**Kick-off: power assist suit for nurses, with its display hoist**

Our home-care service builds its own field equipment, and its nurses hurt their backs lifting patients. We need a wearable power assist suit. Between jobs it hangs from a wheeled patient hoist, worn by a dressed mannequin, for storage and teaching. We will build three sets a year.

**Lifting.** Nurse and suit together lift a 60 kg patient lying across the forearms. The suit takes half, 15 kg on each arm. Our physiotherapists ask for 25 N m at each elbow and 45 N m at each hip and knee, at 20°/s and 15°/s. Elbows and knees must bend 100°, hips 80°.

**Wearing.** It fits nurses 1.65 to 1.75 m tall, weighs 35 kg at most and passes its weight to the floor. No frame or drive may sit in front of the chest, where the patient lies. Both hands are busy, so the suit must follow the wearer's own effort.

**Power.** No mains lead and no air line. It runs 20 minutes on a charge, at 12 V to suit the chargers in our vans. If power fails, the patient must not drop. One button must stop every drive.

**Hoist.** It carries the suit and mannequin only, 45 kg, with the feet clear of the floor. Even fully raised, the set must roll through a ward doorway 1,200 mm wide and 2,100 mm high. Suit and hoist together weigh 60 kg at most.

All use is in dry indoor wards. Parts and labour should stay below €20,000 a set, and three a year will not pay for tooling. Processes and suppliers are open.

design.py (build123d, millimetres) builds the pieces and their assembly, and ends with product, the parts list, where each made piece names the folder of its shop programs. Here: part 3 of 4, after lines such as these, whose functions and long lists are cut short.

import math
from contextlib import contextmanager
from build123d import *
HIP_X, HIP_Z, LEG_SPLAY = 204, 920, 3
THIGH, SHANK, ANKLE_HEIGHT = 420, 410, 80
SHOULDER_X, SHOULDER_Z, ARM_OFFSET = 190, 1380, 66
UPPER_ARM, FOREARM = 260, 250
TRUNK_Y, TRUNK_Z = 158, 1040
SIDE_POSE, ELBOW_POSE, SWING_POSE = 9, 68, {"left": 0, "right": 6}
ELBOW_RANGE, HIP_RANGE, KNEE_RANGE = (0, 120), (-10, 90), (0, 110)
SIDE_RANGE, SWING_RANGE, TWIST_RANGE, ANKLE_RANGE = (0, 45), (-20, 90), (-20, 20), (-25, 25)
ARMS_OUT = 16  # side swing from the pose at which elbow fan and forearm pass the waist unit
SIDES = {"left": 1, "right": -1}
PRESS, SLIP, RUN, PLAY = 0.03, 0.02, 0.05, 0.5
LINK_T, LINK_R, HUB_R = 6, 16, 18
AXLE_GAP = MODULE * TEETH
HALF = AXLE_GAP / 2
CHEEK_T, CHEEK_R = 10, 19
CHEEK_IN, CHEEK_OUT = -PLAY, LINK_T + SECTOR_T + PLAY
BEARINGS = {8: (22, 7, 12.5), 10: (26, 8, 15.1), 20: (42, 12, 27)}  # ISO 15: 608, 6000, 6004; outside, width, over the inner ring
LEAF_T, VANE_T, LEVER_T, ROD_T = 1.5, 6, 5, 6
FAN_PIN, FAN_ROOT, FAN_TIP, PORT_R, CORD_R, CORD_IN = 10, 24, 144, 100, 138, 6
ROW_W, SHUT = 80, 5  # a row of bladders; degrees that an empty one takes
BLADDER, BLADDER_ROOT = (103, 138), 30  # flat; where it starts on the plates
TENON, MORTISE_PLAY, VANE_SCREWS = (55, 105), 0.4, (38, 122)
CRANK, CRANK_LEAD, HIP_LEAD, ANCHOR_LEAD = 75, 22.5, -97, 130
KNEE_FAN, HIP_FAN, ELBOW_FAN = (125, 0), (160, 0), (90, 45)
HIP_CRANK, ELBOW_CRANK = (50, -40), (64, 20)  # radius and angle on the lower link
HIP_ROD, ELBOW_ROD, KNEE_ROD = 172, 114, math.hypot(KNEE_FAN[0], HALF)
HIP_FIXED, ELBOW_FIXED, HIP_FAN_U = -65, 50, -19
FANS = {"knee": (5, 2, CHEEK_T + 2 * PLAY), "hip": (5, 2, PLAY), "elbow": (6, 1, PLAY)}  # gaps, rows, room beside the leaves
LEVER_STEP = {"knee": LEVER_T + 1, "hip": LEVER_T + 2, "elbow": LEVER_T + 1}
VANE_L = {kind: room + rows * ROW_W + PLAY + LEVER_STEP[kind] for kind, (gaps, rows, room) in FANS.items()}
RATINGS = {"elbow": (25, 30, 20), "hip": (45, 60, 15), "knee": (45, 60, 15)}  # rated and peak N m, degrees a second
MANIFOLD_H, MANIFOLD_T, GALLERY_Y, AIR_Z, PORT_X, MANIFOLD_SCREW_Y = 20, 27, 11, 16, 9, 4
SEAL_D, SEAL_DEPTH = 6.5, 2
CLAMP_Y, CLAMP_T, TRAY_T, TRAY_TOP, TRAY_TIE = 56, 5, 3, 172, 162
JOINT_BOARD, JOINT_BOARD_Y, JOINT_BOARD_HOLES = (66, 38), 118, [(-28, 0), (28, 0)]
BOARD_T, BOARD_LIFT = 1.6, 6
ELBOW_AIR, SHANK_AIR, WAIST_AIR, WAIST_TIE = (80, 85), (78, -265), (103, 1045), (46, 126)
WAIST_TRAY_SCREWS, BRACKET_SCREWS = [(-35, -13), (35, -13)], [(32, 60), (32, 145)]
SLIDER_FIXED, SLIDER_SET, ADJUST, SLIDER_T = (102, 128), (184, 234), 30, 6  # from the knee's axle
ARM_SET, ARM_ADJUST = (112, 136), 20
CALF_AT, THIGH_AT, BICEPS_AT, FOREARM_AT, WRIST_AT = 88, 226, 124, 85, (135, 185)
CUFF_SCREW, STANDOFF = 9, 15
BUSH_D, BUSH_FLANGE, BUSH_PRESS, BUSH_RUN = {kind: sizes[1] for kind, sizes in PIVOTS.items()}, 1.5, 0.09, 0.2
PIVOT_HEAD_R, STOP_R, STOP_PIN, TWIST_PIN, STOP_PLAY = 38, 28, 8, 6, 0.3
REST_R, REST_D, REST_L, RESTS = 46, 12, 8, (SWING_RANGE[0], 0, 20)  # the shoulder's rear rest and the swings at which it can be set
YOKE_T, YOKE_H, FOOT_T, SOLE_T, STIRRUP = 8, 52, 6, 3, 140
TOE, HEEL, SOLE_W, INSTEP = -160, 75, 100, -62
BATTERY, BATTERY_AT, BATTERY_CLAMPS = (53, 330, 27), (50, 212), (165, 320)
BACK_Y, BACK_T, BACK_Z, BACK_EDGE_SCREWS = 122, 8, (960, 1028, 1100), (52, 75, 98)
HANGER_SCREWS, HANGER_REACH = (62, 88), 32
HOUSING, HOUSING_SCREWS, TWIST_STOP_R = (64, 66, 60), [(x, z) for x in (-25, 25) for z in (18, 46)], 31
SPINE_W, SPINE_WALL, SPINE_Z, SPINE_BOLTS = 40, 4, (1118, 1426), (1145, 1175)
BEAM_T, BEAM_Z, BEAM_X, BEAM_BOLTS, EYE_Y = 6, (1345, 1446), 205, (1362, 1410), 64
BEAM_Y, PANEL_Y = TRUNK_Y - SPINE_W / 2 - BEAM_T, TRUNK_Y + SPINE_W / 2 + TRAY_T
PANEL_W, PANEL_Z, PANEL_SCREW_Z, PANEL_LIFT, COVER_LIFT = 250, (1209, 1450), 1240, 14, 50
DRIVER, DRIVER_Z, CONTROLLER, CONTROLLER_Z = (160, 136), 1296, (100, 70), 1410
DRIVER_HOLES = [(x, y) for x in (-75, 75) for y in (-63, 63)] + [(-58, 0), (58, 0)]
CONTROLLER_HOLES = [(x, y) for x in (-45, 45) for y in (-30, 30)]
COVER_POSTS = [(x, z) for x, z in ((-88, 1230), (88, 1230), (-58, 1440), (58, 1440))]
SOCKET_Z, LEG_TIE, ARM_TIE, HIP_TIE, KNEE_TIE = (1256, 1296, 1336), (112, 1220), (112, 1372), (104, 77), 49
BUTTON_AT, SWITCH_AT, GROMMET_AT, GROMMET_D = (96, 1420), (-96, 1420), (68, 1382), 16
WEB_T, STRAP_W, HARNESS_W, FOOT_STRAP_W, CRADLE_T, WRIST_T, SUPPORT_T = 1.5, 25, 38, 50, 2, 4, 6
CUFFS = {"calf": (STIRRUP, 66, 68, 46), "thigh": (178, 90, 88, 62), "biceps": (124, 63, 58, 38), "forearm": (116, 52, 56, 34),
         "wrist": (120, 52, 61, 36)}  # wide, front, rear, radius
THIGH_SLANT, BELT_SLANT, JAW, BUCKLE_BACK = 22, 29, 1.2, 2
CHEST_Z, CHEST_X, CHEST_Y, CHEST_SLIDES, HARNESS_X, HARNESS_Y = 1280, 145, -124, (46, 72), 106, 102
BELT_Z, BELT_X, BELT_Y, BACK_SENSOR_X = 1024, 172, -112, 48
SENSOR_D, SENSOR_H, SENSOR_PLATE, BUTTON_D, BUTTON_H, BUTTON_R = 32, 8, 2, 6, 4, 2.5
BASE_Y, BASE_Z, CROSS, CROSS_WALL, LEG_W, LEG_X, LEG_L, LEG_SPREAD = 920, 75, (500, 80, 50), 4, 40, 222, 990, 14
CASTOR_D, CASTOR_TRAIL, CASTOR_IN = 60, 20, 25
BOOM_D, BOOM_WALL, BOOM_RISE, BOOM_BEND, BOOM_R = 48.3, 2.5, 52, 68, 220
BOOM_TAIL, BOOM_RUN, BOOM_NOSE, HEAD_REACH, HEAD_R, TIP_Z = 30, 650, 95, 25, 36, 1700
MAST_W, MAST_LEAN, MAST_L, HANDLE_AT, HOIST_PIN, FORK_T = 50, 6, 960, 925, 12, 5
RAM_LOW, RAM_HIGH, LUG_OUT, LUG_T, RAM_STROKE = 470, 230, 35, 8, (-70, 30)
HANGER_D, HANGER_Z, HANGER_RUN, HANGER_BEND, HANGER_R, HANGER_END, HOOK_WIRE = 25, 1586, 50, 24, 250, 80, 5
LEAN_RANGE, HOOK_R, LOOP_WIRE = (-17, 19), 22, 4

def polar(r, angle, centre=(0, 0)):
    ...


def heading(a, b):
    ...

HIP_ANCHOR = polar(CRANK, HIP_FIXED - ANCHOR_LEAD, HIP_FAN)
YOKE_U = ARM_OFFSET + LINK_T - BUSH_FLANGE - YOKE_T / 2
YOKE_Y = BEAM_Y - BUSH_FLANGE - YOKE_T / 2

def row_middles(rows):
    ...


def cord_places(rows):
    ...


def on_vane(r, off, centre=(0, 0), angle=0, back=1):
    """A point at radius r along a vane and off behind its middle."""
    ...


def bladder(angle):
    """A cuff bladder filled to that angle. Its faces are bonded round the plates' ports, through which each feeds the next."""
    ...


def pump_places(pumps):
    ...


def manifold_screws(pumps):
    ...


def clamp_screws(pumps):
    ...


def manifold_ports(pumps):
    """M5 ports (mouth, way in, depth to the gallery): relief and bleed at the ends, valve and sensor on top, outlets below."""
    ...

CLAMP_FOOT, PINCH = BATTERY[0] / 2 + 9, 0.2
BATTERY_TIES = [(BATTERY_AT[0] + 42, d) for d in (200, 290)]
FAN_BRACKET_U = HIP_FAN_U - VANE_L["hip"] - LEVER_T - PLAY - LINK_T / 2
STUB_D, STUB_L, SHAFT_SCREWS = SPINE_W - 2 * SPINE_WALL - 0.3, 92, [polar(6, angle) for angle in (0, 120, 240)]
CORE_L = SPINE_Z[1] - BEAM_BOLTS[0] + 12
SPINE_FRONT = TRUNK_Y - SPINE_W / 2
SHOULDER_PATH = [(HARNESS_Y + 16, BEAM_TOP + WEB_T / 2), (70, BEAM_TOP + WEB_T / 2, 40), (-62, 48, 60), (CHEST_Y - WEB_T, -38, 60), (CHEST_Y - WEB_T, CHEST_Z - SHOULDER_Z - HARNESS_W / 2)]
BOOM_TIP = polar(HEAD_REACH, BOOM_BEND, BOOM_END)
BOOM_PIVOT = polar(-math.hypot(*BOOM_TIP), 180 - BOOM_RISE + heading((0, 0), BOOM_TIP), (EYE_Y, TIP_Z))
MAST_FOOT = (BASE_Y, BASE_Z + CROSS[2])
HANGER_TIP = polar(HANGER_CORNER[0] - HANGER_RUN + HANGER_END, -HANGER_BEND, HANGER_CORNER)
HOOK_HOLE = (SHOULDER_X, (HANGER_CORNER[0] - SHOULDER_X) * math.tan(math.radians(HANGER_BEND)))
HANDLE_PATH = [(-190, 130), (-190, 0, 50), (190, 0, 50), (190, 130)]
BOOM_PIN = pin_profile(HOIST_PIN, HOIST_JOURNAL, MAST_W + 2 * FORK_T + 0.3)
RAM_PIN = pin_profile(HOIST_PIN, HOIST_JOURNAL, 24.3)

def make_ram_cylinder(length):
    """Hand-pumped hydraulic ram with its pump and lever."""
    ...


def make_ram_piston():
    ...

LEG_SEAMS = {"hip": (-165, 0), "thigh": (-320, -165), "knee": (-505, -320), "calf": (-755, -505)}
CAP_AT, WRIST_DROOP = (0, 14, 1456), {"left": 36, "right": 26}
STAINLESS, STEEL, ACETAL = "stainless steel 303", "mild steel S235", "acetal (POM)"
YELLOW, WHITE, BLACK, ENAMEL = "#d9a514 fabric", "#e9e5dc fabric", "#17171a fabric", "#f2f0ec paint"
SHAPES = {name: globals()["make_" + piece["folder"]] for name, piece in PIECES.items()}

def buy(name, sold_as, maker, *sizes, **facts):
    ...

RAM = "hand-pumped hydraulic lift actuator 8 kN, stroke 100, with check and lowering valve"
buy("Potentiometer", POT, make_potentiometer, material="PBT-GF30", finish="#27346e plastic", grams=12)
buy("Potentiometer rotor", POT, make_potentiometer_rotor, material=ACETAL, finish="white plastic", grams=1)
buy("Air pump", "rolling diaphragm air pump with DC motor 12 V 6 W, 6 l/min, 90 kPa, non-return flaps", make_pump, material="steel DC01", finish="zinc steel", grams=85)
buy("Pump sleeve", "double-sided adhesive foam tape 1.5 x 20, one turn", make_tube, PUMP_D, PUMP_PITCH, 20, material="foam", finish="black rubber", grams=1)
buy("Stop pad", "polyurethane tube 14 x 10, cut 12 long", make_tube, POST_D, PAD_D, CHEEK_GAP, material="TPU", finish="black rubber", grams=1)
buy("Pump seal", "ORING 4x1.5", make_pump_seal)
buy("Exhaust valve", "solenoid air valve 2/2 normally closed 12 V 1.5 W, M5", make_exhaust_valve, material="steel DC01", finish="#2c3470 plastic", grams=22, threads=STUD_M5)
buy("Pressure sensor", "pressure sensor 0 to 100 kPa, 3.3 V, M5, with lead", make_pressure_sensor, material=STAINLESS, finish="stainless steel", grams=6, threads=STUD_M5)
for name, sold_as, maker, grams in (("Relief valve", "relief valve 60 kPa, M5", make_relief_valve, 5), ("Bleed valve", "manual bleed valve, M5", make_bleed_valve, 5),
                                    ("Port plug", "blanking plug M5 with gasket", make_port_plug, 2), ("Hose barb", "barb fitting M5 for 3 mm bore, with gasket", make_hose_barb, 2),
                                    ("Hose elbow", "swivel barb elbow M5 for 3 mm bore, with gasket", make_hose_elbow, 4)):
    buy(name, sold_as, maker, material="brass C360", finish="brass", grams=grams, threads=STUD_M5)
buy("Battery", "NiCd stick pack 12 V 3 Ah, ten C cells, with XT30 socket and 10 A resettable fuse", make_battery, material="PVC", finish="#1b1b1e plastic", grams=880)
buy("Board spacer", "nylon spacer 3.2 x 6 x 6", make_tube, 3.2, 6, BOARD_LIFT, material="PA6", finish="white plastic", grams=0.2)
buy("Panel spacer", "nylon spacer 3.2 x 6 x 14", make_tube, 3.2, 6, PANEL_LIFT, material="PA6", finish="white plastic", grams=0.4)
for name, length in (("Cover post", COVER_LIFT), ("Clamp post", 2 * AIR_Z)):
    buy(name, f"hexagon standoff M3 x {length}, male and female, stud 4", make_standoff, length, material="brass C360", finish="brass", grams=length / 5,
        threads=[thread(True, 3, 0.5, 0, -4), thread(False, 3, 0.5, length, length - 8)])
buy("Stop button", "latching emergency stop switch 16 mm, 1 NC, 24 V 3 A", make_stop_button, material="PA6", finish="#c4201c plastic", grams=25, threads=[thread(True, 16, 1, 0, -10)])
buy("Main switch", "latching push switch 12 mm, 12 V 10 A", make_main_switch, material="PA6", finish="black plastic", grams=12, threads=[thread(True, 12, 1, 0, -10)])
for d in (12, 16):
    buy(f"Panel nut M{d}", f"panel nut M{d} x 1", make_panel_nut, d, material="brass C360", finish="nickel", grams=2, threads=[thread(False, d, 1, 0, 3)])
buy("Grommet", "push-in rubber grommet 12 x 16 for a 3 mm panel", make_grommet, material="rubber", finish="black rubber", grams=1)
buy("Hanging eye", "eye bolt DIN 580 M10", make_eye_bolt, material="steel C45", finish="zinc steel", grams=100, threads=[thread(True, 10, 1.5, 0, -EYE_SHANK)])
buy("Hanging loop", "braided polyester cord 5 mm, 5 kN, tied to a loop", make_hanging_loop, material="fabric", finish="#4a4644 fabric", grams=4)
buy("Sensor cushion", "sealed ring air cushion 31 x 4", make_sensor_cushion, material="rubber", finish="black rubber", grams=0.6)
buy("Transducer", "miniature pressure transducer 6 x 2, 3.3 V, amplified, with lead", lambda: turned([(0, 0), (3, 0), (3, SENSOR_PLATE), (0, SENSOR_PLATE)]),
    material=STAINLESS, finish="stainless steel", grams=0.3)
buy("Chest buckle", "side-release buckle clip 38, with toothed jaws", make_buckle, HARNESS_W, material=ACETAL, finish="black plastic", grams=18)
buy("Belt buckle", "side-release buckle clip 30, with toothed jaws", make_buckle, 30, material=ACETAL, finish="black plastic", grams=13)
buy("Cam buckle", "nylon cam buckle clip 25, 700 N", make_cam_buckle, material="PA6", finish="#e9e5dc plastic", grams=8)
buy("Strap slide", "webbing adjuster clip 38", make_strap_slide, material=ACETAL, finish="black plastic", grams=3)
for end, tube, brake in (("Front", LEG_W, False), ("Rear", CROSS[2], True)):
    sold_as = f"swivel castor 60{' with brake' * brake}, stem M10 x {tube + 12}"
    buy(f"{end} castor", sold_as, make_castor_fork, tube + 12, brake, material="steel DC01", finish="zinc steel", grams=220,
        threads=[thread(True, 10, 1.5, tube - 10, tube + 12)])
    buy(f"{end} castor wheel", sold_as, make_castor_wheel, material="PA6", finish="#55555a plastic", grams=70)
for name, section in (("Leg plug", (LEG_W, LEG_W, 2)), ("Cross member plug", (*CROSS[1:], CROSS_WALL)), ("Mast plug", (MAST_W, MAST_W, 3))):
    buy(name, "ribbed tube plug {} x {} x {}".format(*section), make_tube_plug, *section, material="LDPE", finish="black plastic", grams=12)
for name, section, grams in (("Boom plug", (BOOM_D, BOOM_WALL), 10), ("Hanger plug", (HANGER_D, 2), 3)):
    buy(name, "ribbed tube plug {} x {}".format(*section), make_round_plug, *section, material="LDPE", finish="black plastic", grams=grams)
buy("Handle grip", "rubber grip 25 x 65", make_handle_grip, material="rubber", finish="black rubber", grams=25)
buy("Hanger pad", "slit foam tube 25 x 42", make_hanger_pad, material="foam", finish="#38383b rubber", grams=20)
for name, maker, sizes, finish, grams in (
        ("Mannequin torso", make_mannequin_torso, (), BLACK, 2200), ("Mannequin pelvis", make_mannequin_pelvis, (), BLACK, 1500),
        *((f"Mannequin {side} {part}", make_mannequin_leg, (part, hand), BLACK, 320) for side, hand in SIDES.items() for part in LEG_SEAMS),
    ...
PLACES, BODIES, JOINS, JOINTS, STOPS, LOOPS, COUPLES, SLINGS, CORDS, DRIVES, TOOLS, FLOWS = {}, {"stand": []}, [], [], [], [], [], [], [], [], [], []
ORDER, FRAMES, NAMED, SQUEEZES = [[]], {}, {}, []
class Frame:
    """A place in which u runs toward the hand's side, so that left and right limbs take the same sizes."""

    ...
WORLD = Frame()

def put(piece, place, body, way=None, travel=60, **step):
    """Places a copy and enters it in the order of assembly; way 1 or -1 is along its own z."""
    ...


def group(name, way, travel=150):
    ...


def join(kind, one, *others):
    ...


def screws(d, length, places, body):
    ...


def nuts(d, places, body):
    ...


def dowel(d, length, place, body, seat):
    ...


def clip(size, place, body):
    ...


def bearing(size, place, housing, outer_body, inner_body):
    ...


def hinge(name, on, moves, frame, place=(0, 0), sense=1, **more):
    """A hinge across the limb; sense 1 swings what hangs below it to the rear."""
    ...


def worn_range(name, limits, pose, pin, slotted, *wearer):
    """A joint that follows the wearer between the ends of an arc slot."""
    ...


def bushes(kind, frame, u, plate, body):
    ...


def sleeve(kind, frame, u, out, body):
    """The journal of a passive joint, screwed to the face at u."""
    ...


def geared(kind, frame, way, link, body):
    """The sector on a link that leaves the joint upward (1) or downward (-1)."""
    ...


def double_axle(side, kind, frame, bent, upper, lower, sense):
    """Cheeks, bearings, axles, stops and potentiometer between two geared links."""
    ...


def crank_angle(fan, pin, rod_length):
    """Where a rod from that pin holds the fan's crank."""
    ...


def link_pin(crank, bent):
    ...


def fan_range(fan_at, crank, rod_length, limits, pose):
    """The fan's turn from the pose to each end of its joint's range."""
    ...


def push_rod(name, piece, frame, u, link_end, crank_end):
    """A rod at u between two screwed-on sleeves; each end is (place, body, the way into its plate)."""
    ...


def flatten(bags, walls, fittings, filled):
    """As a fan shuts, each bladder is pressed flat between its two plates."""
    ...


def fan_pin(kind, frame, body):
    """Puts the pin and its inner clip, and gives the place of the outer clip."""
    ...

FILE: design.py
def fan(name, kind, frame, first, second, moving, limits, **more):
    """Leaves, bladders and vanes round the frame's origin. first and second are the vanes: (angle, body, outer lever or None if it is there).
    The second vane's levers lie one step outside those of the first."""
    gaps, rows, room = FANS[kind]
    length, width, ends = VANE_L[kind], rows * ROW_W, (first, second)
    start, finish = ends[1 - moving], ends[moving]
    step, low = (finish[0] - start[0]) / gaps, -room - width
    vanes, fixings, seats, fed = {}, {}, [], moving if kind == "knee" else 1 - moving
    for k, (angle, body, outer) in enumerate(ends):
        back = 1 if angle > ends[1 - k][0] else -1
        if outer:
            put(outer, frame.flat(k * LEVER_STEP[kind], LEVER_T, angle=angle, over=back < 0), body, frame.way(0, *polar(1, angle)), 40)
        seats.append((angle, back, body))
    for k, (angle, back, body) in enumerate(seats):
        along = 1 if k or kind == "knee" else -1
        edge = k * LEVER_STEP[kind] - length * (along > 0)
        normal = -along * frame.hand
        origin = (edge, *on_vane(0, -back * normal * VANE_T / 2, angle=angle, back=back))
        piece = f"{('Upper', 'Lower')[k]} knee vane" if kind == "knee" else f"{kind.title()} vane"
        vanes[k] = put(piece, frame.set(origin, (0, *polar(normal, angle + 90)), (0, *polar(1, angle))), body, frame.way(-1), 12)
        fixings[k] = screws(3, 12, [frame.pin(k * LEVER_STEP[kind] + LEVER_T, on_vane(r, 0, angle=angle, back=back)) for r in VANE_SCREWS], body)
    walls = [(vanes[1 - moving], start[1])]
    with group(f"{name} fan plates", frame.way(-1), width + 20):
        for k in range(1, gaps):
            over, angle, body = k > gaps // 2, start[0] + k * step, f"{name} plate {k}"
            piece = f"{'Wide' if rows > 1 else 'Narrow'} fan plate {'ABC'[gaps - 1 - k if over else k - 1]}"
            walls.append((put(piece, frame.pin(low + width * over, out=-1 if over else 1, angle=angle), body, frame.way(0, *polar(step, angle + 90)), 40), body))
    walls.append((vanes[moving], finish[1]))
    cuff = buy(f"{kind.title()} bladder", "blood-pressure cuff bladder {} x {}, coated cloth, 180 kPa burst, a port in each face".format(*BLADDER), bladder, abs(step),
               material="fabric", finish="#77735f fabric", grams=20)
    stacks = {middle: [] for middle in row_middles(rows)}
    for middle, stack in stacks.items():
        for k, (a, b) in enumerate(zip(walls, walls[1:])):
            angle, (a, b) = start[0] + (k + 0.5) * step, (b, a) if fed == moving else (a, b)
            bag = join("glue", put(cuff, frame.pin(low + middle, angle=angle), a[1], frame.way(0, *polar(1, angle)), 130), a[0], b[0])
            SLINGS.append([bag, a[1], b[1]])
            stack.append(bag)
    for k in (1, 0):
        (angle, back, body), u = seats[k], k * LEVER_STEP[kind] - length - LEVER_T
        put("Vane arm", frame.flat(u, LEVER_T, angle=angle, over=back < 0), body, frame.way(-1), 20)
        fixings[k] += screws(3, 12, [frame.pin(u, on_vane(r, 0, angle=angle, back=back), -1) for r in VANE_SCREWS], body)
    NAMED[f"{name} inlets"] = []
    for k, (angle, back, body) in enumerate(seats):
        for middle in row_middles(rows):
            barb = {"elbow": (1, *polar(1.2, angle)), "hip": (0, *polar(-1, angle)), "knee": (0, *polar(1, angle))}[kind]
            place = frame.set((low + middle, *on_vane(PORT_R, VANE_T / 2, angle=angle, back=back)), (0, *polar(back, angle + 90)), barb)
            port = put("Hose elbow" if k == fed else "Port plug", place, body, 1, 15)
            if k != fed:
                way, tips = 1 if k == moving else -1, fixings[k][2 * k:2 * k + 2] * (middle < ROW_W and room == PLAY)
                flatten(stacks[middle][::way], [wall for wall, _ in walls[::way]], [port, *tips], abs(step))
            else:
                NAMED[f"{name} inlets"].append((port, Frame(place)))
                last = seats[1 - k][0] + back * abs(step) / 2
                FLOWS.append({"of": "air", "bar": 0.6, "in": Frame(place).at(10, 0, 7), "out": frame.at(low + middle, *polar(FAN_TIP / 2, last)), "bore": 2})
    sense = 1 if kind == "knee" else -1
    hinge(name, start[1], finish[1], frame, sense=sense, range=limits, **more)
    for k, (_, body) in enumerate(walls[1:-1], 1):
        hinge(body, start[1], body, frame.to(low + width / 2), sense=sense, range=[limit * k / gaps for limit in limits])
        # The bladders' equal pressure shares the angle among the plates; the cords, knotted at each plate, only limit a gap
        COUPLES.append({"follows": body, "drive": name, "ratio": k / gaps, "cable": True})
    for place in cord_places(rows):
        CORDS.append({"d": 2, "finish": WHITE, "through": [[body, frame.at(low + place, *polar(CORD_R, start[0] + k * step)), frame.way(0, *polar(step, start[0] + k * step + 90))]
                                                           for k, (_, body) in enumerate(walls)]})
    DRIVES.append({"joint": name, "by": [vanes[1 - moving], vanes[moving]], **dict(zip(("rated", "peak", "speed"), RATINGS[kind]))})


def air_unit(name, place, pumps, body, tray):
    """Pumps, manifold, valves and joint board on a tray whose face is the place's XY plane."""
    unit = FRAMES[f"{name} air"] = Frame(place)
    with group(f"{name} pump set", unit.way(z=1), 60):
        put("Arm manifold" if pumps == 2 else "Leg manifold", place, body)
        fittings = ("Relief valve", "Bleed valve", "Exhaust valve", "Pressure sensor", "Hose barb", "Hose barb")
        ports = [put(piece, unit.set(mouth, tuple(-v for v in way)), body, 1, 15) for piece, (mouth, way, _) in zip(fittings, manifold_ports(pumps))]
        motors, sleeves = [], []
        for x in pump_places(pumps):
            upright = lambda y: unit.set((x, y, AIR_Z), (0, 1, 0))
            put("Pump seal", upright(MANIFOLD_H - SEAL_DEPTH / 2), body, 1, 15)
            motors.append(put("Air pump", upright(MANIFOLD_H), body, 1, 75))
            sleeves.append(join("glue", put("Pump sleeve", upright(CLAMP_Y - 10), body, 1, 45), motors[-1]))
    screws(3, 30, [place * Pos(x, y, MANIFOLD_T) for x, y in manifold_screws(pumps)], body)
    for k, (x, y) in enumerate(clamp_screws(pumps)):
        put("Clamp post", place * Pos(x, y), body, None if k else 1, 40)
    join("glue", put("Arm pump clamp" if pumps == 2 else "Leg pump clamp", place * Pos(0, CLAMP_Y, 2 * AIR_Z), body, 1, 30), *sleeves)
    screws(3, 10, [place * Pos(x, y, 2 * AIR_Z + CLAMP_T) for x, y in clamp_screws(pumps)], body)
    board = mount_board("Joint board", place * Pos(0, JOINT_BOARD_Y, 0), JOINT_BOARD_HOLES, "Board spacer", BOARD_LIFT, 12, body)
    NAMED[f"{name} air"] = {"tray": tray, "board": board, "pumps": motors, "valve": ports[2], "sensor": ports[3], "barbs": ports[4:]}


def mount_board(piece, place, pattern, spacer, lift, screw, body):
    for k, (x, y) in enumerate(pattern):
        put(spacer, place * Pos(x, y), body, None if k else 1, 40)
    board = put(piece, place * Pos(0, 0, lift), body, 1, 50)
    screws(3, screw, [place * Pos(x, y, lift + BOARD_T) for x, y in pattern], body)
    return board


def muscle_sensor(name, place, body, strap):
    """Two discs round a ring cushion; one transducer reads the button, the other the whole force."""
    with group(f"{name} muscle sensor", Frame(place).way(z=1), 30):
        base = put("Sensor base", place, body)
        join("glue", put("Transducer", place * Pos(10, 0, 0), body, 1, 10), base)
        cushion = put("Sensor cushion", place * Pos(0, 0, SENSOR_PLATE), body, 1, 10)
        disc = put("Sensor disc", place * Pos(0, 0, SENSOR_H - SENSOR_PLATE), body, 1, 10)
        tip = join("glue", put("Transducer", place * Pos(0, 0, SENSOR_H - SENSOR_PLATE), body, 1, 10), disc)
        join("glue", put("Sensor button", place * Pos(0, 0, SENSOR_H), body, 1, 10), tip)
    join("glue", cushion, base, disc)
    NAMED[f"{name} muscle"] = (join("glue", base, strap), Frame(place))


def limb_strap(kind, frame, z, body, strap, cradle=None, slant=0, sensor=None):
    """A strap clamped between link and cradle, closed at the front by a cam buckle, behind which the muscle sensor lies."""
    wide, front, _, _ = CUFFS[kind]
    loop = put(strap, frame.cuff(z), body, in_place="wound")
    put(cradle or "Strap plate", frame.cuff(z) if cradle else frame.pin(-WEB_T, (0, z), -1), body, frame.way(-1, -1), 12)
    screws(4, 8, [frame.pin(-WEB_T - CRADLE_T, (y, z), -1) for y in (-CUFF_SCREW, CUFF_SCREW)], body)
    middle, across = (-wide / 2, z - wide / 2 * math.tan(math.radians(slant))), polar(1, slant)
    face = lambda y, out: frame.set((middle[0], y - front, middle[1]), (0, out, 0), (across[0], 0, across[1]))
    buckle = join("clamp", put("Cam buckle", face(0, -1), body, along=loop), loop)
    if sensor:
        muscle_sensor(sensor, face(BUCKLE_BACK, 1), body, buckle)


def build_hoist():
    top, front = BASE_Z + CROSS[2], BASE_Y - CROSS[1] / 2
    mast, boom = WORLD.to(0, *MAST_FOOT, turn=MAST_LEAN), WORLD.to(0, *BOOM_PIVOT, turn=180 - BOOM_RISE)
    cross = put("Cross member", WORLD.pin(-CROSS[0] / 2, (BASE_Y, top - CROSS[2] / 2)), "stand")
    legs = [Frame(WORLD.set((s * LEG_X, front, BASE_Z + LEG_W / 2), (*polar(1, s * LEG_SPREAD - 90), 0), (*polar(s, s * LEG_SPREAD), 0))) for s in (1, -1)]
    for leg in legs:
        join("weld", put("Hoist leg", leg.place, "stand", 1), cross)
    post = join("weld", put("Mast", mast.place, "stand", 1), cross)
    join("weld", put("Ram lug", mast.flat(-LUG_T / 2, LUG_T, (-MAST_W / 2, RAM_LOW), 90), "stand", mast.way(y=-1)), post)
    for u in (-MAST_W / 2 - FORK_T, MAST_W / 2):
        join("weld", put("Mast fork", mast.flat(u, FORK_T, (0, MAST_L)), "stand", mast.way(u)), post)
    bar = mast.to(0, (MAST_W + HANGER_D) / 2, HANDLE_AT)
    handle = join("weld", put("Push handle", bar.place, "stand", bar.way(y=1)), post)
    join("press", put("Mast plug", mast.set((0, 0, MAST_L)), "stand", 1, 100), post)
    for s, leg, side in zip((1, -1), legs, SIDES):
        join("press", put("Handle grip", bar.set((s * HANDLE_PATH[-1][0], HANDLE_PATH[-1][1], 0), (0, 1, 0)), "stand", 1, 80), handle)
        join("press", put("Leg plug", leg.place * Pos(0, 0, LEG_L), "stand", 1, 25), f"Hoist leg-{1 + (s < 0)}")
        join("press", put("Cross member plug", WORLD.pin(s * CROSS[0] / 2, (BASE_Y, top - CROSS[2] / 2), s), "stand", 1, 25), cross)
        for end, (x, y, _), tube in (("Front", leg.at(z=LEG_L - CASTOR_IN), LEG_W), ("Rear", (s * (CROSS[0] / 2 - CASTOR_IN), BASE_Y, 0), CROSS[2])):
            wheel = f"{side} {end.lower()} wheel"
            put(f"{end} castor", Pos(x, y, BASE_Z), "stand", -1, 80)
            put(f"{end} castor wheel", WORLD.pin(x, (y + CASTOR_TRAIL, CASTOR_D / 2)), wheel)
            nuts(10, [Pos(x, y, BASE_Z + tube)], "stand")
            hinge(wheel, "stand", wheel, WORLD.to(x), (y + CASTOR_TRAIL, CASTOR_D / 2))
    head = boom.to(0, *BOOM_TIP, turn=BOOM_BEND)
    with group("boom", boom.way(y=1), 120):
        tube = put("Boom", boom.pin(0), "boom")
        join("weld", put("Ram lug", boom.flat(-LUG_T / 2, LUG_T, (RAM_HIGH, BOOM_D / 2)), "boom", boom.way(z=1)), tube)
        cheeks = [join("weld", put("Head plate", head.flat(u, FORK_T), "boom", head.way(u)), tube) for u in (-BOOM_D / 2 - FORK_T, BOOM_D / 2)]
        hood = join("weld", put("Head hood", head.pin(0, out=-1), "boom", head.way(0, 1, -1)), *cheeks)
        join("press", put("Boom plug", boom.set((0, -BOOM_TAIL, 0), (0, -1, 0)), "boom", 1, 25), tube)
    low, high = mast.at(0, -MAST_W / 2 - LUG_OUT, RAM_LOW), boom.at(0, RAM_HIGH, BOOM_D / 2 + LUG_OUT)
    ram, length = WORLD.to(*low, turn=heading((low.Y, low.Z), (high.Y, high.Z)) - 90), (high - low).length

    def pinned(piece, frame, grip, body):
        put(piece, frame.pin(-grip / 2), body, -1, grip + 15)
        clip(HOIST_PIN, frame.pin(grip / 2), body)

    pinned("Boom pin", boom, BOOM_PIN[4][1], "stand")
    cylinder = put(buy("Ram cylinder", RAM, make_ram_cylinder, length, material=STEEL, finish="chrome", grams=3000), ram.place, "ram", WORLD.way(y=-1, z=-0.3), 120)
    piston = put(buy("Ram piston", RAM, make_ram_piston, material="steel C45", finish="chrome", grams=900), ram.set((0, 0, length), (0, 0, -1)), "piston")
    pinned("Ram pin", ram, RAM_PIN[4][1], "ram")
    pinned("Ram pin", ram.to(z=length), RAM_PIN[4][1], "piston")
    with group("hanger", WORLD.way(z=-1), 80):
        stem = put("Hanger stem", WORLD.set((0, EYE_Y, TIP_Z), (0, 0, -1)), "chest")
        arms = [WORLD.set((0, EYE_Y, HANGER_Z), (0, -s, 0), (s, 0, 0)) for s in (1, -1)]
        for arm in arms:
            bar = join("weld", put("Hanger arm", arm, "chest", Frame(arm).way(1), 40), stem)
            tip = arm * Pos(*HANGER_TIP) * Rot(0, 0, -HANGER_BEND)
            join("weld", put("Sling loop", tip, "chest", Frame(tip).way(1), 40), bar)
            join("press", put("Hanger plug", tip * Rot(0, 90, 0), "chest", 1, 14), bar)
        for k, arm in enumerate(arms, 1):
            join("glue", put("Hanger pad", arm, "chest", in_place="opened"), f"Hanger arm-{k}")
    pinned("Boom pin", head, BOOM_PIN[4][1], "boom")
    hinge("boom", "stand", "boom", boom)
    hinge("ram tilt", "stand", "ram", ram)
    JOINTS.append({"name": "hoist", "type": "slide", "on": "ram", "moves": "piston", "at": ram.at(z=length - 300), "axis": ram.way(z=1), "range": RAM_STROKE,
                   "holds_by": [cylinder, piston], "after": {f"{side} {joint}": limits[1] - 10 for side in SIDES for joint, limits in (("hip", HIP_RANGE), ("knee", KNEE_RANGE))}})
    STOPS.extend({"joint": "hoist", "at": end, "between": [cylinder, piston]} for end in RAM_STROKE)
    LOOPS.append({"between": ["piston", "boom"], "at": high, "axis": [1, 0, 0]})
    hinge("lean", "boom", "chest", head, range=LEAN_RANGE, holds_by="hand", after={"hoist": RAM_STROKE[1]})
    STOPS.extend({"joint": "lean", "at": end, "between": [stem, other]} for end, other in zip(LEAN_RANGE, (hood, tube)))


def build_back():
    """Waist frame, trunk bearing, spine, shoulder beam and the boards."""
    rear, top, trunk = BACK_Y + BACK_T, TRUNK_Z + HOUSING[2], WORLD.to(0, TRUNK_Y)
    facing = lambda x, y, z, way=1: WORLD.set((x, y, z), (0, way, 0), (-way, 0, 0))
    NAMED["back plate"] = put("Back plate", facing(0, rear, TRUNK_Z, -1), "waist")
    with group("trunk bearing", WORLD.way(y=1), 40):
        housing = put("Trunk housing", trunk.set((0, 0, TRUNK_Z)), "waist")
        width = BEARINGS[20][1]
        rings = [bearing(20, trunk.set((0, 0, z), (0, 0, way)), housing, "waist", "chest") for z, way in ((top - width, 1), (TRUNK_Z + width, -1))]
        pin = dowel(TWIST_PIN, 16, trunk.set((0, TWIST_STOP_R, TRUNK_Z + 10), (0, 0, -1)), "waist", housing)
        join("press", put("Trunk shaft", trunk.set((0, 0, top), (0, 0, -1)), "chest", -1, 75), *rings)
        stop = put("Twist stop", trunk.set((0, 0, TRUNK_Z - PLAY - LEVER_T)), "chest", -1, 20)
        screws(4, 12, [trunk.set((*p, TRUNK_Z - PLAY - LEVER_T), (0, 0, -1)) for p in SHAFT_SCREWS], "chest")
    screws(5, 20, [facing(x, BACK_Y, TRUNK_Z + z, -1) for x, z in HOUSING_SCREWS], "waist")
    JOINTS.append({"name": "trunk twist", "type": "hinge", "on": "chest", "moves": "waist", "at": trunk.at(z=top - 30), "axis": [0, 0, 1],
                   "after": {f"{side} shoulder side": ARMS_OUT for side in SIDES},
                   **worn_range("trunk twist", TWIST_RANGE, 0, pin, stop, "torso-1", "pelvis-1")})
    belt = put("Hip belt", Pos(0, BACK_Y, BELT_Z), "waist", in_place="wound")
    spine = put("Spine", trunk.set((0, 0, SPINE_Z[0])), "chest", 1, 100)
    put("Spine core", trunk.set((0, 0, SPINE_Z[1]), (0, 0, -1)), "chest", -1, CORE_L + 10)
    screws(6, 50, [trunk.pin(SPINE_W / 2, (0, z)) for z in SPINE_BOLTS], "chest")
    nuts(6, [trunk.pin(-SPINE_W / 2, (0, z), -1) for z in SPINE_BOLTS], "chest")
    chest = put("Chest strap", Pos(0, 0, CHEST_Z), "chest", in_place="wound")
    for y, z, body in ((BACK_Y, BELT_Z, "waist"), (SPINE_FRONT, CHEST_Z, "chest")):
        put("Strap plate", facing(0, y - WEB_T, z, -1), body, 1, 20)
        screws(4, 8, [facing(x, y - WEB_T - CRADLE_T, z, -1) for x in (-CUFF_SCREW, CUFF_SCREW)], body)
    beam = NAMED["beam"] = put("Shoulder beam", WORLD.pin(0, (0, SHOULDER_Z)), "chest", WORLD.way(y=-1))
    face = PANEL_Y
    NAMED["panel"] = put("Back panel", facing(0, face - TRAY_T, DRIVER_Z), "chest", 1)
    screws(4, 8, [facing(0, face, PANEL_SCREW_Z)], "chest")
    screws(6, 60, [facing(0, BEAM_Y, z, -1) for z in BEAM_BOLTS], "chest")
    nuts(6, [facing(0, face, z) for z in BEAM_BOLTS], "chest")
    for piece, (x, z), d in (("Stop button", BUTTON_AT, 16), ("Main switch", SWITCH_AT, 12)):
        put(piece, facing(x, face, z), "chest", 1, 40)
        put(f"Panel nut M{d}", facing(x, face - TRAY_T, z, -1), "chest", 1, 26)
        put("Grommet", facing(math.copysign(GROMMET_AT[0], x), face - TRAY_T, GROMMET_AT[1]), "chest", 1, 20)
    mount_board("Driver board", facing(0, face, DRIVER_Z), DRIVER_HOLES, "Panel spacer", PANEL_LIFT, 20, "chest")
    mount_board("Controller board", facing(0, face, CONTROLLER_Z), CONTROLLER_HOLES, "Panel spacer", PANEL_LIFT, 20, "chest")
    for side, s in SIDES.items():
        half = Frame(hand=s)
        bushes("shoulder", Frame(half.set((SHOULDER_X, 0, SHOULDER_Z), x=(0, 1, 0))), BEAM_Y, beam, "chest")
        place = WORLD.pin(s * HARNESS_X, (0, SHOULDER_Z))
        strap = join("sew", put("Shoulder strap", place, "chest", in_place="wound"), chest)
        put("Strap plate", Pos(s * HARNESS_X, HARNESS_Y, BEAM_Z[1] + WEB_T), "chest", 1, 20)
        screws(4, 8, [Pos(s * HARNESS_X + x, HARNESS_Y, BEAM_Z[1] + WEB_T + CRADLE_T) for x in (-CUFF_SCREW, CUFF_SCREW)], "chest")
        down = heading(*SHOULDER_PATH[2:4])
        for run in (42, 74):
            slide = place * Pos(*polar(run, down, SHOULDER_PATH[2])) * Rot(0, 0, down) * Rot(90, 0, 0)
            join("clamp", put("Strap slide", slide, "chest", along=strap), strap)
        for x in CHEST_SLIDES:
            join("clamp", put("Strap slide", facing(s * x, CHEST_Y, CHEST_Z, -1), "chest", along=chest), chest)
        muscle_sensor(f"{side} hip", half.set((BACK_SENSOR_X, BACK_Y - WEB_T, BELT_Z), (0, -1, 0), (0, 0, 1)), "waist", belt)
    for piece, y, z, body, strap in (("Chest buckle", CHEST_Y, CHEST_Z, "chest", chest),
                                     ("Belt buckle", BELT_Y, BELT_Z + (BELT_Y - BACK_Y) * math.tan(math.radians(BELT_SLANT)), "waist", belt)):
        join("clamp", put(piece, facing(0, y, z, -1), body, along=strap), strap)


def slider(frame, way, body, carried):
    """Splices the knee link to the next link at a set length; its two fixed screws also carry a plate on spacers."""
    over, face = way < 0, LINK_T + SLIDER_T
    name = put("Length slider", frame.flat(LINK_T, SLIDER_T, over=over), body, frame.way(1), 30)
    screws(6, 12, [frame.pin(face, (0, way * d)) for d in SLIDER_SET], body)
    for k, d in enumerate(SLIDER_FIXED):
        put("Tray spacer", frame.pin(face, (0, way * d)), body, None if k else 1, 30)
    plate = put(carried, frame.flat(face + STANDOFF, TRAY_T), body, frame.way(1), 40)
    screws(6, 30, [frame.pin(face + STANDOFF + TRAY_T, (0, way * d)) for d in SLIDER_FIXED], body)
    NAMED[f"{body} slider"] = name
    return plate, frame.to(face + STANDOFF + TRAY_T)


def build_leg(side):
    s = SIDES[side]
    hip = Frame(hand=s).to(HIP_X, 0, HIP_Z, lean=LEG_SPLAY)
    knee, ankle, out = hip.to(z=-THIGH), hip.to(z=-THIGH - SHANK), hip.way(1)
    thigh, shank, foot, vane_body = (f"{side} {part}" for part in ("thigh", "shank", "foot", "hip vane"))
    FRAMES.update({f"{side} hip": hip, f"{side} knee": knee})
    rear = BACK_Y + BACK_T
    tray = WORLD.set((s * WAIST_AIR[0], rear, WAIST_AIR[1]), (0, 1, 0), (-1, 0, 0))
    with group(f"{side} hip air unit", WORLD.way(y=1), 60):
        air_unit(f"{side} hip", tray * Pos(0, 0, TRAY_T), 3, "waist", put("Waist tray", tray, "waist"))
    screws(5, 10, [tray * Pos(x, y, TRAY_T) for x, y in WAIST_TRAY_SCREWS], "waist")
    pin = link_pin(HIP_CRANK, 0)
    crank = crank_angle(HIP_FAN, pin, HIP_ROD)
    hub = hip.to(HIP_FAN_U, *HIP_FAN)
    with group(f"{side} hip fan", hip.way(y=1), 200):
        fan(f"{side} hip", "hip", hub, (HIP_FIXED, "waist", "Hip anchor"), (crank - HIP_LEAD, vane_body, "Hip crank"), 1,
            fan_range(HIP_FAN, HIP_CRANK, HIP_ROD, HIP_RANGE, 0))
        put(f"{side.title()} fan bracket", hip.set((FAN_BRACKET_U, 0, 0), x=(0, 1, 0)), "waist", hip.way(-1), 50)
        groove = fan_pin("hip", hub, "waist")
    screws(6, 14, [hip.set((FAN_BRACKET_U + HANGER_REACH, BACK_Y, z), (0, -1, 0)) for z in HANGER_SCREWS], "waist")

    put("Anchor post", hip.pin(HIP_FAN_U + LEVER_T, HIP_ANCHOR), "waist", 1, 20)
    plate = NAMED[f"{side} hip plate"] = put("Hip plate", hip.flat(0, LINK_T, (0, HALF)), "waist", out)
    screws(5, 16, [hip.pin(LINK_T, (BACK_Y + BACK_T / 2, z)) for z in BACK_EDGE_SCREWS], "waist")
    screws(6, 25, [hip.pin(HIP_FAN_U, HIP_ANCHOR, -1)], "waist")
    clip(FAN_PIN, groove, "waist")
    upper = geared("hip", hip, 1, plate, "waist")
    lower = geared("hip", hip, -1, put("Thigh link", hip.flat(0, LINK_T, (0, -HALF)), thigh, out), thigh)
    double_axle(side, "hip", hip, 0, upper, lower, -1)
    push_rod(f"{side} hip rod", "Hip rod", hip, -PLAY - ROD_T, (pin, thigh, 1), (polar(CRANK, crank, HIP_FAN), vane_body, -1))

    with group(f"{side} knee", knee.way(z=-1), 80):
        upper = geared("knee", knee, 1, put("Knee link", knee.flat(0, LINK_T, (0, HALF)), thigh), thigh)
        lower = geared("knee", knee, -1, put("Knee link", knee.flat(0, LINK_T, (0, -HALF), over=True), shank, -out), shank)
        double_axle(side, "knee", knee, 0, upper, lower, 1)
        spread, cheeks = (KNEE_RANGE[1] + FANS["knee"][0] * SHUT) / 2, f"{side} knee cheeks"
        top, bottom = f"{side} knee upper vane", f"{side} knee lower vane"
        hinge(top, cheeks, top, knee, KNEE_FAN)
        fan(f"{side} knee", "knee", knee.to(0, *KNEE_FAN), (spread, top, "Vane crank"), (-spread, bottom, "Vane crank"), 1, KNEE_RANGE)
        clip(FAN_PIN, fan_pin("knee", knee.to(0, *KNEE_FAN), cheeks), cheeks)
        push_rod(f"{side} knee upper rod", "Knee rod", knee, -PLAY - ROD_T, ((0, HALF + CRANK), thigh, 1), ((KNEE_FAN[0], CRANK), top, 1))
        push_rod(f"{side} knee lower rod", "Knee rod", knee, CHEEK_OUT, ((0, -HALF - CRANK), shank, -1), ((KNEE_FAN[0], -CRANK), bottom, -1))

    NAMED[f"{side} battery plate"], face = slider(knee.to(z=HALF), 1, thigh, "Battery plate")
    NAMED[f"{side} battery"] = put("Battery", face.pin(0, BATTERY_AT), thigh, 1, 40)
    for d in BATTERY_CLAMPS:
        join("clamp", put("Battery clamp", face.set((PINCH, BATTERY_AT[0], d), (0, 0, -s), (0, 1, 0)), thigh, out, 40), NAMED[f"{side} battery"])
        screws(3, 5, [face.pin(LEAF_T + PINCH, (BATTERY_AT[0] + way * CLAMP_FOOT, d)) for way in (-1, 1)], thigh)
    limb_strap("thigh", knee, HALF + THIGH_AT, thigh, f"{side.title()} thigh strap", f"{side.title()} thigh cradle", THIGH_SLANT, f"{side} knee")

    link = put("Ankle link", ankle.flat(0, LINK_T), shank, -out, 30)
    tray, face = slider(knee.to(z=-HALF), -1, shank, "Shank tray")
    air_unit(f"{side} knee", face.pin(0, SHANK_AIR, angle=90 - 90 * s), 3, shank, tray)
    bushes("ankle", ankle, 0, link, shank)
    limb_strap("calf", knee, -HALF - CALF_AT, shank, "Calf strap", "Calf cradle")
    sole_frame = ankle.to(-STIRRUP / 2)
    with group(foot, ankle.way(-1), 30):
        plate = put("Foot plate", sole_frame.set((0, 0, 0), (0, -1, 0), (s, 0, 0)), foot)
        pin = dowel(STOP_PIN, 14, ankle.pin(-BUSH_FLANGE - FOOT_T, (0, -STOP_R)), foot, plate)
        for piece in ("Toe sole", "Heel sole"):
            join("glue", put(piece, sole_frame.place * Pos(0, 0, -ANKLE_HEIGHT), foot, -1, 15), plate)
        join("glue", put("Foot strap", sole_frame.set((0, INSTEP, SOLE_T - ANKLE_HEIGHT), (0, -1, 0), (s, 0, 0)), foot, in_place="wound"), plate)
    sleeve("ankle", ankle, -BUSH_FLANGE, 1, foot)
    with group(f"{side} shank stay", ankle.way(-1), 25):
        bushes("ankle", ankle, -STIRRUP - LINK_T, put("Shank stay", ankle.flat(-STIRRUP - LINK_T, LINK_T), shank), shank)
    screws(4, 8, [knee.pin(WEB_T + CRADLE_T - STIRRUP, (y, -HALF - CALF_AT)) for y in (-CUFF_SCREW, CUFF_SCREW)], shank)
    sleeve("ankle", ankle, BUSH_FLANGE - STIRRUP, -1, foot)
    hinge(f"{side} ankle", shank, foot, ankle, sense=-1, after={"hoist": RAM_STROKE[1]},
          **worn_range(f"{side} ankle", ANKLE_RANGE, 0, pin, link, f"ankle-{1 + (s < 0)}", f"shoe-{1 + (s < 0)}"))

def build_arm(side):
    s = SIDES[side]
    yoke, arm, forearm, vane_body = (f"{side} {part}" for part in ("yoke", "upper arm", "forearm", "elbow vane"))
    centre = Frame(hand=s).to(SHOULDER_X, 0, SHOULDER_Z, lean=SIDE_POSE)
    shoulder = centre.to(ARM_OFFSET, turn=-SWING_POSE[side])
    elbow, out = shoulder.to(z=-UPPER_ARM), shoulder.way(1)
    wrist = elbow.to(z=HALF, turn=-ELBOW_POSE / 2).to(z=-AXLE_GAP, turn=-ELBOW_POSE / 2)
    FRAMES.update({yoke: centre, arm: shoulder, f"{side} elbow": elbow, forearm: wrist})
    behind, clear = Frame(centre.set((0, 0, 0), x=(0, 1, 0))), {f"{side} shoulder side": ARMS_OUT}
    with group(yoke, centre.way(y=-1), 25):
        bent = NAMED[yoke] = put("Shoulder yoke", centre.cuff(0), yoke)
        side_pin = dowel(STOP_PIN, 16, centre.set((-STOP_R, YOKE_Y - YOKE_T / 2, 0), (0, 1, 0)), yoke, bent)
        swing_pin = dowel(STOP_PIN, 16, centre.pin(YOKE_U - YOKE_T / 2, (STOP_R, 0)), yoke, bent)
    sleeve("shoulder", behind, BEAM_Y - BUSH_FLANGE, 1, yoke)
    JOINTS.append({"name": f"{side} shoulder side", "type": "hinge", "on": "chest", "moves": yoke, "at": centre.at(y=BEAM_Y + 3), "axis": [0, -s, 0],
                   **worn_range(f"{side} shoulder side", SIDE_RANGE, SIDE_POSE, side_pin, NAMED["beam"], "torso-1", f"{side} arm-1")})
    with group(f"{side} arm", out, 40):
        link = NAMED[f"{side} shoulder link"] = put("Shoulder link", shoulder.flat(LINK_T, LINK_T), arm)
        bushes("shoulder", shoulder, LINK_T, link, arm)
        hinge(f"{side} shoulder", yoke, arm, shoulder.to(LINK_T), sense=-1, after=clear,
              **worn_range(f"{side} shoulder", SWING_RANGE, SWING_POSE[side], swing_pin, link, "torso-1", f"{side} arm-1"))
        bar = NAMED[arm] = put("Upper arm link", elbow.flat(0, LINK_T, (0, HALF)), arm, -out, 30)
        screws(6, 12, [elbow.pin(2 * LINK_T, (0, HALF + d)) for d in ARM_SET], arm)
        upper = geared("elbow", elbow, 1, bar, arm)
        lower = geared("elbow", wrist.to(z=HALF), -1, put("Forearm link", wrist.flat(0, LINK_T), forearm, -out, 30), forearm)
        double_axle(side, "elbow", elbow, ELBOW_POSE, upper, lower, -1)
        bracket = put("Elbow bracket", elbow.flat(LINK_T, LEVER_T), arm, out, 40)
        screws(5, 10, [elbow.pin(LINK_T + LEVER_T, (y, z + HALF)) for y, z in BRACKET_SCREWS], arm)
        pin = link_pin(ELBOW_CRANK, ELBOW_POSE)
        crank = crank_angle(ELBOW_FAN, pin, ELBOW_ROD)
        fan(f"{side} elbow", "elbow", elbow.to(0, *ELBOW_FAN), (crank + CRANK_LEAD, vane_body, "Vane crank"), (ELBOW_FIXED, arm, None), 0,
            fan_range(ELBOW_FAN, ELBOW_CRANK, ELBOW_ROD, ELBOW_RANGE, ELBOW_POSE), after=clear)
        clip(FAN_PIN, fan_pin("elbow", elbow.to(0, *ELBOW_FAN), arm), arm)
        push_rod(f"{side} elbow rod", "Elbow rod", elbow, -PLAY - ROD_T, (pin, forearm, 1), (polar(CRANK, crank, ELBOW_FAN), vane_body, 1))
        air_unit(f"{side} elbow", elbow.pin(LINK_T + LEVER_T, ELBOW_AIR, angle=90 - 90 * s), 2, arm, bracket)
        limb_strap("biceps", elbow, HALF + BICEPS_AT, arm, "Biceps strap", "Biceps cradle", sensor=f"{side} elbow")
        limb_strap("forearm", wrist, -FOREARM_AT, forearm, "Forearm strap")
        (wide, _, below, _), cradles = CUFFS["wrist"], wrist.to(WEB_T)
        for d in WRIST_AT:
            put("Forearm cradle", cradles.cuff(-d), forearm, wrist.way(y=1), 80)
            screws(4, 10, [wrist.pin(-WRIST_T, (y, -d), -1) for y in (-CUFF_SCREW, CUFF_SCREW)], forearm)
        seat = cradles.set((-wide / 2, below - WEB_T / 2 - WRIST_T, 0), (0, -1, 0), (-s, 0, 0))
        support = put("Forearm support", seat, forearm, 1, 30)
        places = [seat * Pos(x, d) for d in WRIST_AT for x in (-12, 12)]
        screws(3, 10, [place * Pos(0, 0, SUPPORT_T) for place in places], forearm)
    sleeve("shoulder", shoulder, LINK_T - BUSH_FLANGE, 1, yoke)
    rest = centre.pin(YOKE_U + YOKE_T / 2, polar(REST_R, -RESTS[0]))  # in its top hole for display; it is moved on for lifting
    put("Rest post", rest, yoke, 1, 20)
    screws(6, 16, [rest * Pos(0, 0, REST_L)], yoke)
    # The patient's 60 kg lie on both forearms, and the wearer bears half.
    TOOLS.append({"on": support, "at": Frame(seat).at(0, WRIST_AT[0]), "payload_kg": 15})


def dress():
    """The mannequin goes in from the front."""
    put("Mannequin torso", Pos(), "chest", WORLD.way(y=-1), 700)
    put("Mannequin cap", Pos(*CAP_AT), "chest")
    put("Mannequin pelvis", Pos(), "waist")
    for side in SIDES:
        knee, forearm = FRAMES[f"{side} knee"], FRAMES[f"{side} forearm"].to(-CUFFS["forearm"][0] / 2 - 2, 0, HALF)
        ankle = knee.to(-STIRRUP / 2, 0, -SHANK)
        leg = {part: put(f"Mannequin {side} {part}", FRAMES[f"{side} hip"].place, body)
               for part, body in zip(LEG_SEAMS, ("waist", f"{side} thigh", f"{side} thigh", f"{side} shank"))}
        SLINGS.append([join("glue", leg["hip"], "Mannequin pelvis-1", leg["thigh"]), "waist", f"{side} thigh"])
        SLINGS.append([join("glue", leg["knee"], leg["thigh"], leg["calf"]), f"{side} thigh", f"{side} shank"])
        put("Mannequin ankle", ankle.place, f"{side} shank")
        put("Mannequin shoe", ankle.to(z=SOLE_T + FOOT_T - ANKLE_HEIGHT).place, f"{side} foot")
        upper = put(f"Mannequin {side} arm", FRAMES[f"{side} upper arm"].to(-ARM_OFFSET).place, f"{side} upper arm")
        elbow = put("Mannequin elbow", FRAMES[f"{side} elbow"].to(2 - ARM_OFFSET).flat(0, 0), f"{side} upper arm")
        SLINGS.append([join("glue", elbow, upper, put("Mannequin forearm", forearm.place, f"{side} forearm")), f"{side} upper arm", f"{side} forearm"])
        put("Mannequin glove", forearm.to(0, -16, -FOREARM, turn=WRIST_DROOP[side]).place * Rot(0, 0, -90 * SIDES[side]), f"{side} forearm")


def build():
    build_hoist()
    with group("suit", WORLD.way(y=-1), 900):
        build_back()
        for side in SIDES:
            build_leg(side)
        for side, s in SIDES.items():
            build_arm(side)
            put("Hanging eye", Pos(s * SHOULDER_X, EYE_Y, BEAM_Z[1]), "chest", 1, 25)
            nuts(10, [WORLD.set((s * SHOULDER_X, EYE_Y, BEAM_Z[1] - BEAM_T), (0, 0, -1))], "chest")
        face = WORLD.set((0, PANEL_Y, 0), (0, 1, 0), (-1, 0, 0))
        for k, place in enumerate(COVER_POSTS):
            put("Cover post", face * Pos(*place), "chest", None if k else 1, 30)
        put("Board cover", face * Pos(0, DRIVER_Z, COVER_LIFT), "chest", 1, 30)
        screws(3, 8, [face * Pos(*place, COVER_LIFT + TRAY_T) for place in COVER_POSTS], "chest")
    for k, s in enumerate(SIDES.values(), 1):
        hook = WORLD.to(s * SHOULDER_X, EYE_Y, HANGER_Z + HOOK_HOLE[1])
        join("tie", put("Hanging loop", hook.pin(0), "chest", in_place="tied"), f"Hanging eye-{k}", f"Hanger arm-{k}")
    dress()


def lift():
    def step(seconds, trunk=None, **limbs):
        return {"move": {**{f"{side} {joint}": angle for side in SIDES for joint, angle in limbs.items()}, **(trunk or {})}, "seconds": seconds, "steady": "knee" in limbs}

    return [step(0.3, {"hoist": 5}),
            step(0.9, {"hoist": -5}, hip=25, knee=44, ankle=22),
            step(1, {"hoist": -28}, hip=59, knee=72, shoulder=50, elbow=-30),
            step(0.9, shoulder=36, elbow=30),
            step(1, {"hoist": -5}, hip=25, knee=44),
            step(0.9, {"hoist": 5}, hip=0, knee=0, ankle=0),
            step(0.6, {"trunk twist": 14}),
            step(0.5, {"trunk twist": 0}),
            step(0.6, shoulder=0, elbow=0)]


def copies(piece):
    shape = SHAPES[piece]()
    return [place * shape for place in PLACES[piece]]


# ================================================================ wiring
DRIVEN = [f"{side} {kind}" for side in SIDES for kind in ("hip", "knee", "elbow")]
LOOM = ["+12VD", "PUMP", "VALVE", "+3V3A", "GND", "PRESSURE", "+3V3A", "ANGLE", "GND", "+3V3A", "TIP", "FORCE", "GND"]
RAILS, POWER_COLOURS, SENSOR_CABLE_D = {"+3V3A": "orange", "GND": "black"}, ("red", "yellow", "blue"), {3: 2.2, 4: 2.4}
VOLTS, PUMP_OHMS, VALVE_OHMS, FULL_AMPS = 12, 24, 96, 8.9
SWITCH_PINS = {1: "VBAT", 3: "+12V"}  # JST VH, three ways with the middle one empty, where the packs have two
RIBBON = ["GND", *(f"{output}_PWM{k}" for k in (4, 5, 6) for output in ("PUMP", "VALVE")), "GND", "SCK", "MOSI", "MISO", "CS1", "CS2", "CS3", "BEAT", "ARMED", "+5V", "+5V",
          "GND", *(f"{output}_PWM{k}" for k in (3, 2, 1) for output in ("PUMP", "VALVE")), "GND"]


def loom_nets(k):
    return [net if net in RAILS else f"{net}{k}" for net in LOOM]


def socket(board, ref, **more):
    return {"board": board, "ref": ref, **more}


def end(copy, by, frame, at, out, row=None):
    return {"on": copy, "by": by, "at": frame.at(*at), "out": frame.way(*out), **({"row": frame.way(*row)} if row else {})}


def tie(copy, frame, at, along=(0, 0, 1)):
    return {"tie": copy, "at": frame.at(*at), "along": frame.way(*along)}


def run(frame, start, length, *way, cover=None):
    """From a hold, over points of the frame, to the next."""
    via = [start, length, *(frame.at(*point) for point in way[:-1]), way[-1]]
    return {"via": via, "cover": cover} if cover else via


def sensor_cable(start, start_pin, finish, finish_pin, nets):
    signals = iter(("white", "green"))
    return {"kind": f"{len(nets)}x0.08 flex sensor cable", "d": SENSOR_CABLE_D[len(nets)], "from": start, "to": finish,
            "cores": [[net, str(start_pin + k), str(finish_pin + k), RAILS.get(net) or next(signals), 0.01] for k, net in enumerate(nets)]}


def joint_loom(name, sensor_exit):
    """Ends, power wires and sensor cables from the driver board to a joint's board, potentiometer and muscle sensor."""
    k, kind, unit = DRIVEN.index(name) + 1, name.split()[1], NAMED[f"{name} air"]
    base, sensor = NAMED[f"{name} muscle"]
    ends = {f"{kind} driver": socket("Driver board-1", f"J{k}", keyed="lead length and sleeve with the joint's name"), f"{kind} board": socket(unit["board"], "J1"),
            f"{kind} pot": end(NAMED[f"{name} pot"], "lead", FRAMES[f"{name} cheeks"], (CHEEK_OUT + CHEEK_T + 7, 0, HALF + 14), (0, 0, 1), (0, 1, 0)),
            f"{kind} muscle": end(base, "lead", sensor, (*polar(SENSOR_D / 2, sensor_exit), 1.8), (*polar(1, sensor_exit), 0), (*polar(1, sensor_exit + 90), 0))}
    pumps, valve = len(unit["pumps"]) * VOLTS / PUMP_OHMS, VOLTS / VALVE_OHMS
    wires = [[here if here == there else f"{here}>{there}", f"{kind} driver.{pin}", f"{kind} board.{pin}", f"AWG{22 if pin < 3 else 26} flex {colour}", round(amps, 2)]
             for pin, (here, there, colour, amps) in enumerate(zip(loom_nets(k), LOOM, POWER_COLOURS, [pumps + valve, pumps, valve]), 1)]
    nets = loom_nets(k)
    cables = [sensor_cable(f"{kind} driver", 4, f"{kind} board", 4, [*RAILS, f"PRESSURE{k}>PRESSURE"]),
              sensor_cable(f"{kind} driver", 7, f"{kind} pot", 1, nets[6:9]),
              sensor_cable(f"{kind} driver", 10, f"{kind} muscle", 1, nets[9:])]
    return ends, wires, cables


def leg_harness(side):
    """Down from the back panel past the trunk joint, in a loop behind the hip, and in another beside the knee."""
    s = SIDES[side]
    half, hip, knee = Frame(hand=s), FRAMES[f"{side} hip"], FRAMES[f"{side} knee"]
    thigh, face, plate = knee.to(z=HALF), LINK_T + SLIDER_T + STANDOFF + TRAY_T, NAMED[f"{side} battery plate"]
    (hip_ends, hip_wires, hip_cables), (knee_ends, knee_wires, knee_cables) = (joint_loom(f"{side} {kind}", -90 * s) for kind in ("hip", "knee"))
    ends = {**hip_ends, **knee_ends, "inlet": socket("Driver board-1", f"J{7 + (s < 0)}", keyed="lead length"),
            "pack": end(NAMED[f"{side} battery"], "XT30", thigh, (face + BATTERY[2] / 2, BATTERY_AT[0], BATTERY_AT[1] + BATTERY[1] / 2), (0, 0, 1), (1, 0, 0))}
    holds = {"panel": tie(NAMED["panel"], half, (LEG_TIE[0], PANEL_Y + 5, LEG_TIE[1])), "waist": tie(NAMED[f"{side} hip plate"], hip, (LINK_T + 5, *HIP_TIE)),
             "tray": tie(NAMED[f"{side} hip air"]["tray"], half, (WAIST_AIR[0] + WAIST_TIE[0], BACK_Y + BACK_T + TRAY_T + 2.2, WAIST_AIR[1] + WAIST_TIE[1])),
             "thigh top": tie(plate, thigh, (face + 4.5, *BATTERY_TIES[1])), "thigh foot": tie(plate, thigh, (face + 3.5, *BATTERY_TIES[0])),
             "slider": tie(NAMED[f"{side} thigh slider"], thigh, (LINK_T + SLIDER_T + 2, -10, 166)),
             "knee": tie(NAMED[f"{side} knee cheeks"], knee, (CHEEK_OUT + CHEEK_T + 2.8, KNEE_TIE, 0)),
             "shank": tie(NAMED[f"{side} knee air"]["tray"], knee, (face + 2.8, SHANK_AIR[0], SHANK_AIR[1] + TRAY_TIE - HALF))}
    runs = [run(half, "hip driver", 60, (104, 193, 1248), "panel"),
            run(half, "knee driver", 100, (108, 194, 1282), "panel"),
            run(half, "inlet", 136, (50, 224, 1250), (92, 216, 1262), (111, 196, 1245), "panel"),
            run(half, "panel", 310, (126, 210, 1150), (162, 196, 1090), (196, 130, 1050), "waist", cover="braid"),
            run(half, "waist", 246, (212, 92, 984), (211, 82, 1004), (204, 94, 1032), (192, 116, 1052), (174, 134, 1085), (165, 138, 1122), "tray", cover="braid"),
            run(half, "tray", 85, (145, 138, 1188), (128, 141, 1198), (110, 143, 1195), "hip board"),
            run(half, "waist", 212, (208, 104, 1024), (192, 108, 1046), (158, 118, 1054), (100, 118, 1034), "hip muscle"),
            run(hip, "waist", 155, (15, 86, 50), (22, 50, 58), (27, 14, 66), "hip pot"),
            run(hip, "waist", 320, (24, 125, 30), (48, 180, -14), (42, 122, -60), "thigh top", cover="braid"),
            run(thigh, "pack", 270, (48, 72, 432), (54, 128, 415), (48, 125, 350), "thigh top", cover="braid"),
            run(thigh, "thigh top", 91, "thigh foot", cover="braid"),
            run(thigh, "thigh foot", 180, (31, 95, 155), (20, 78, 128), (14, 22, 134), "slider"),
            run(thigh, "slider", 215, (8, -24, 218), (-12, -64, 246), (-58, -89, 238), "knee muscle"),
            run(knee, "thigh foot", 262, (52, 94, 165), (70, 82, 105), (48, 58, 48), "knee", cover="braid"),
            run(knee, "knee", 118, (28, 42, 42), (29, 16, 62), "knee pot"),
            run(knee, "knee", 172, (40, 50, -45), (52, 62, -85), "shank", cover="braid"),
            run(knee, "shank", 27, "knee board")]
    supply = [[f"PACK{1 + (s < 0)}", "inlet.1", "pack.1", "AWG16 silicone red", FULL_AMPS], ["GND", "inlet.2", "pack.2", "AWG16 silicone black", FULL_AMPS]]
    return {"name": f"{side.title()} leg loom", "ends": ends, "holds": holds, "runs": runs, "wires": hip_wires + knee_wires + supply, "cables": hip_cables + knee_cables}
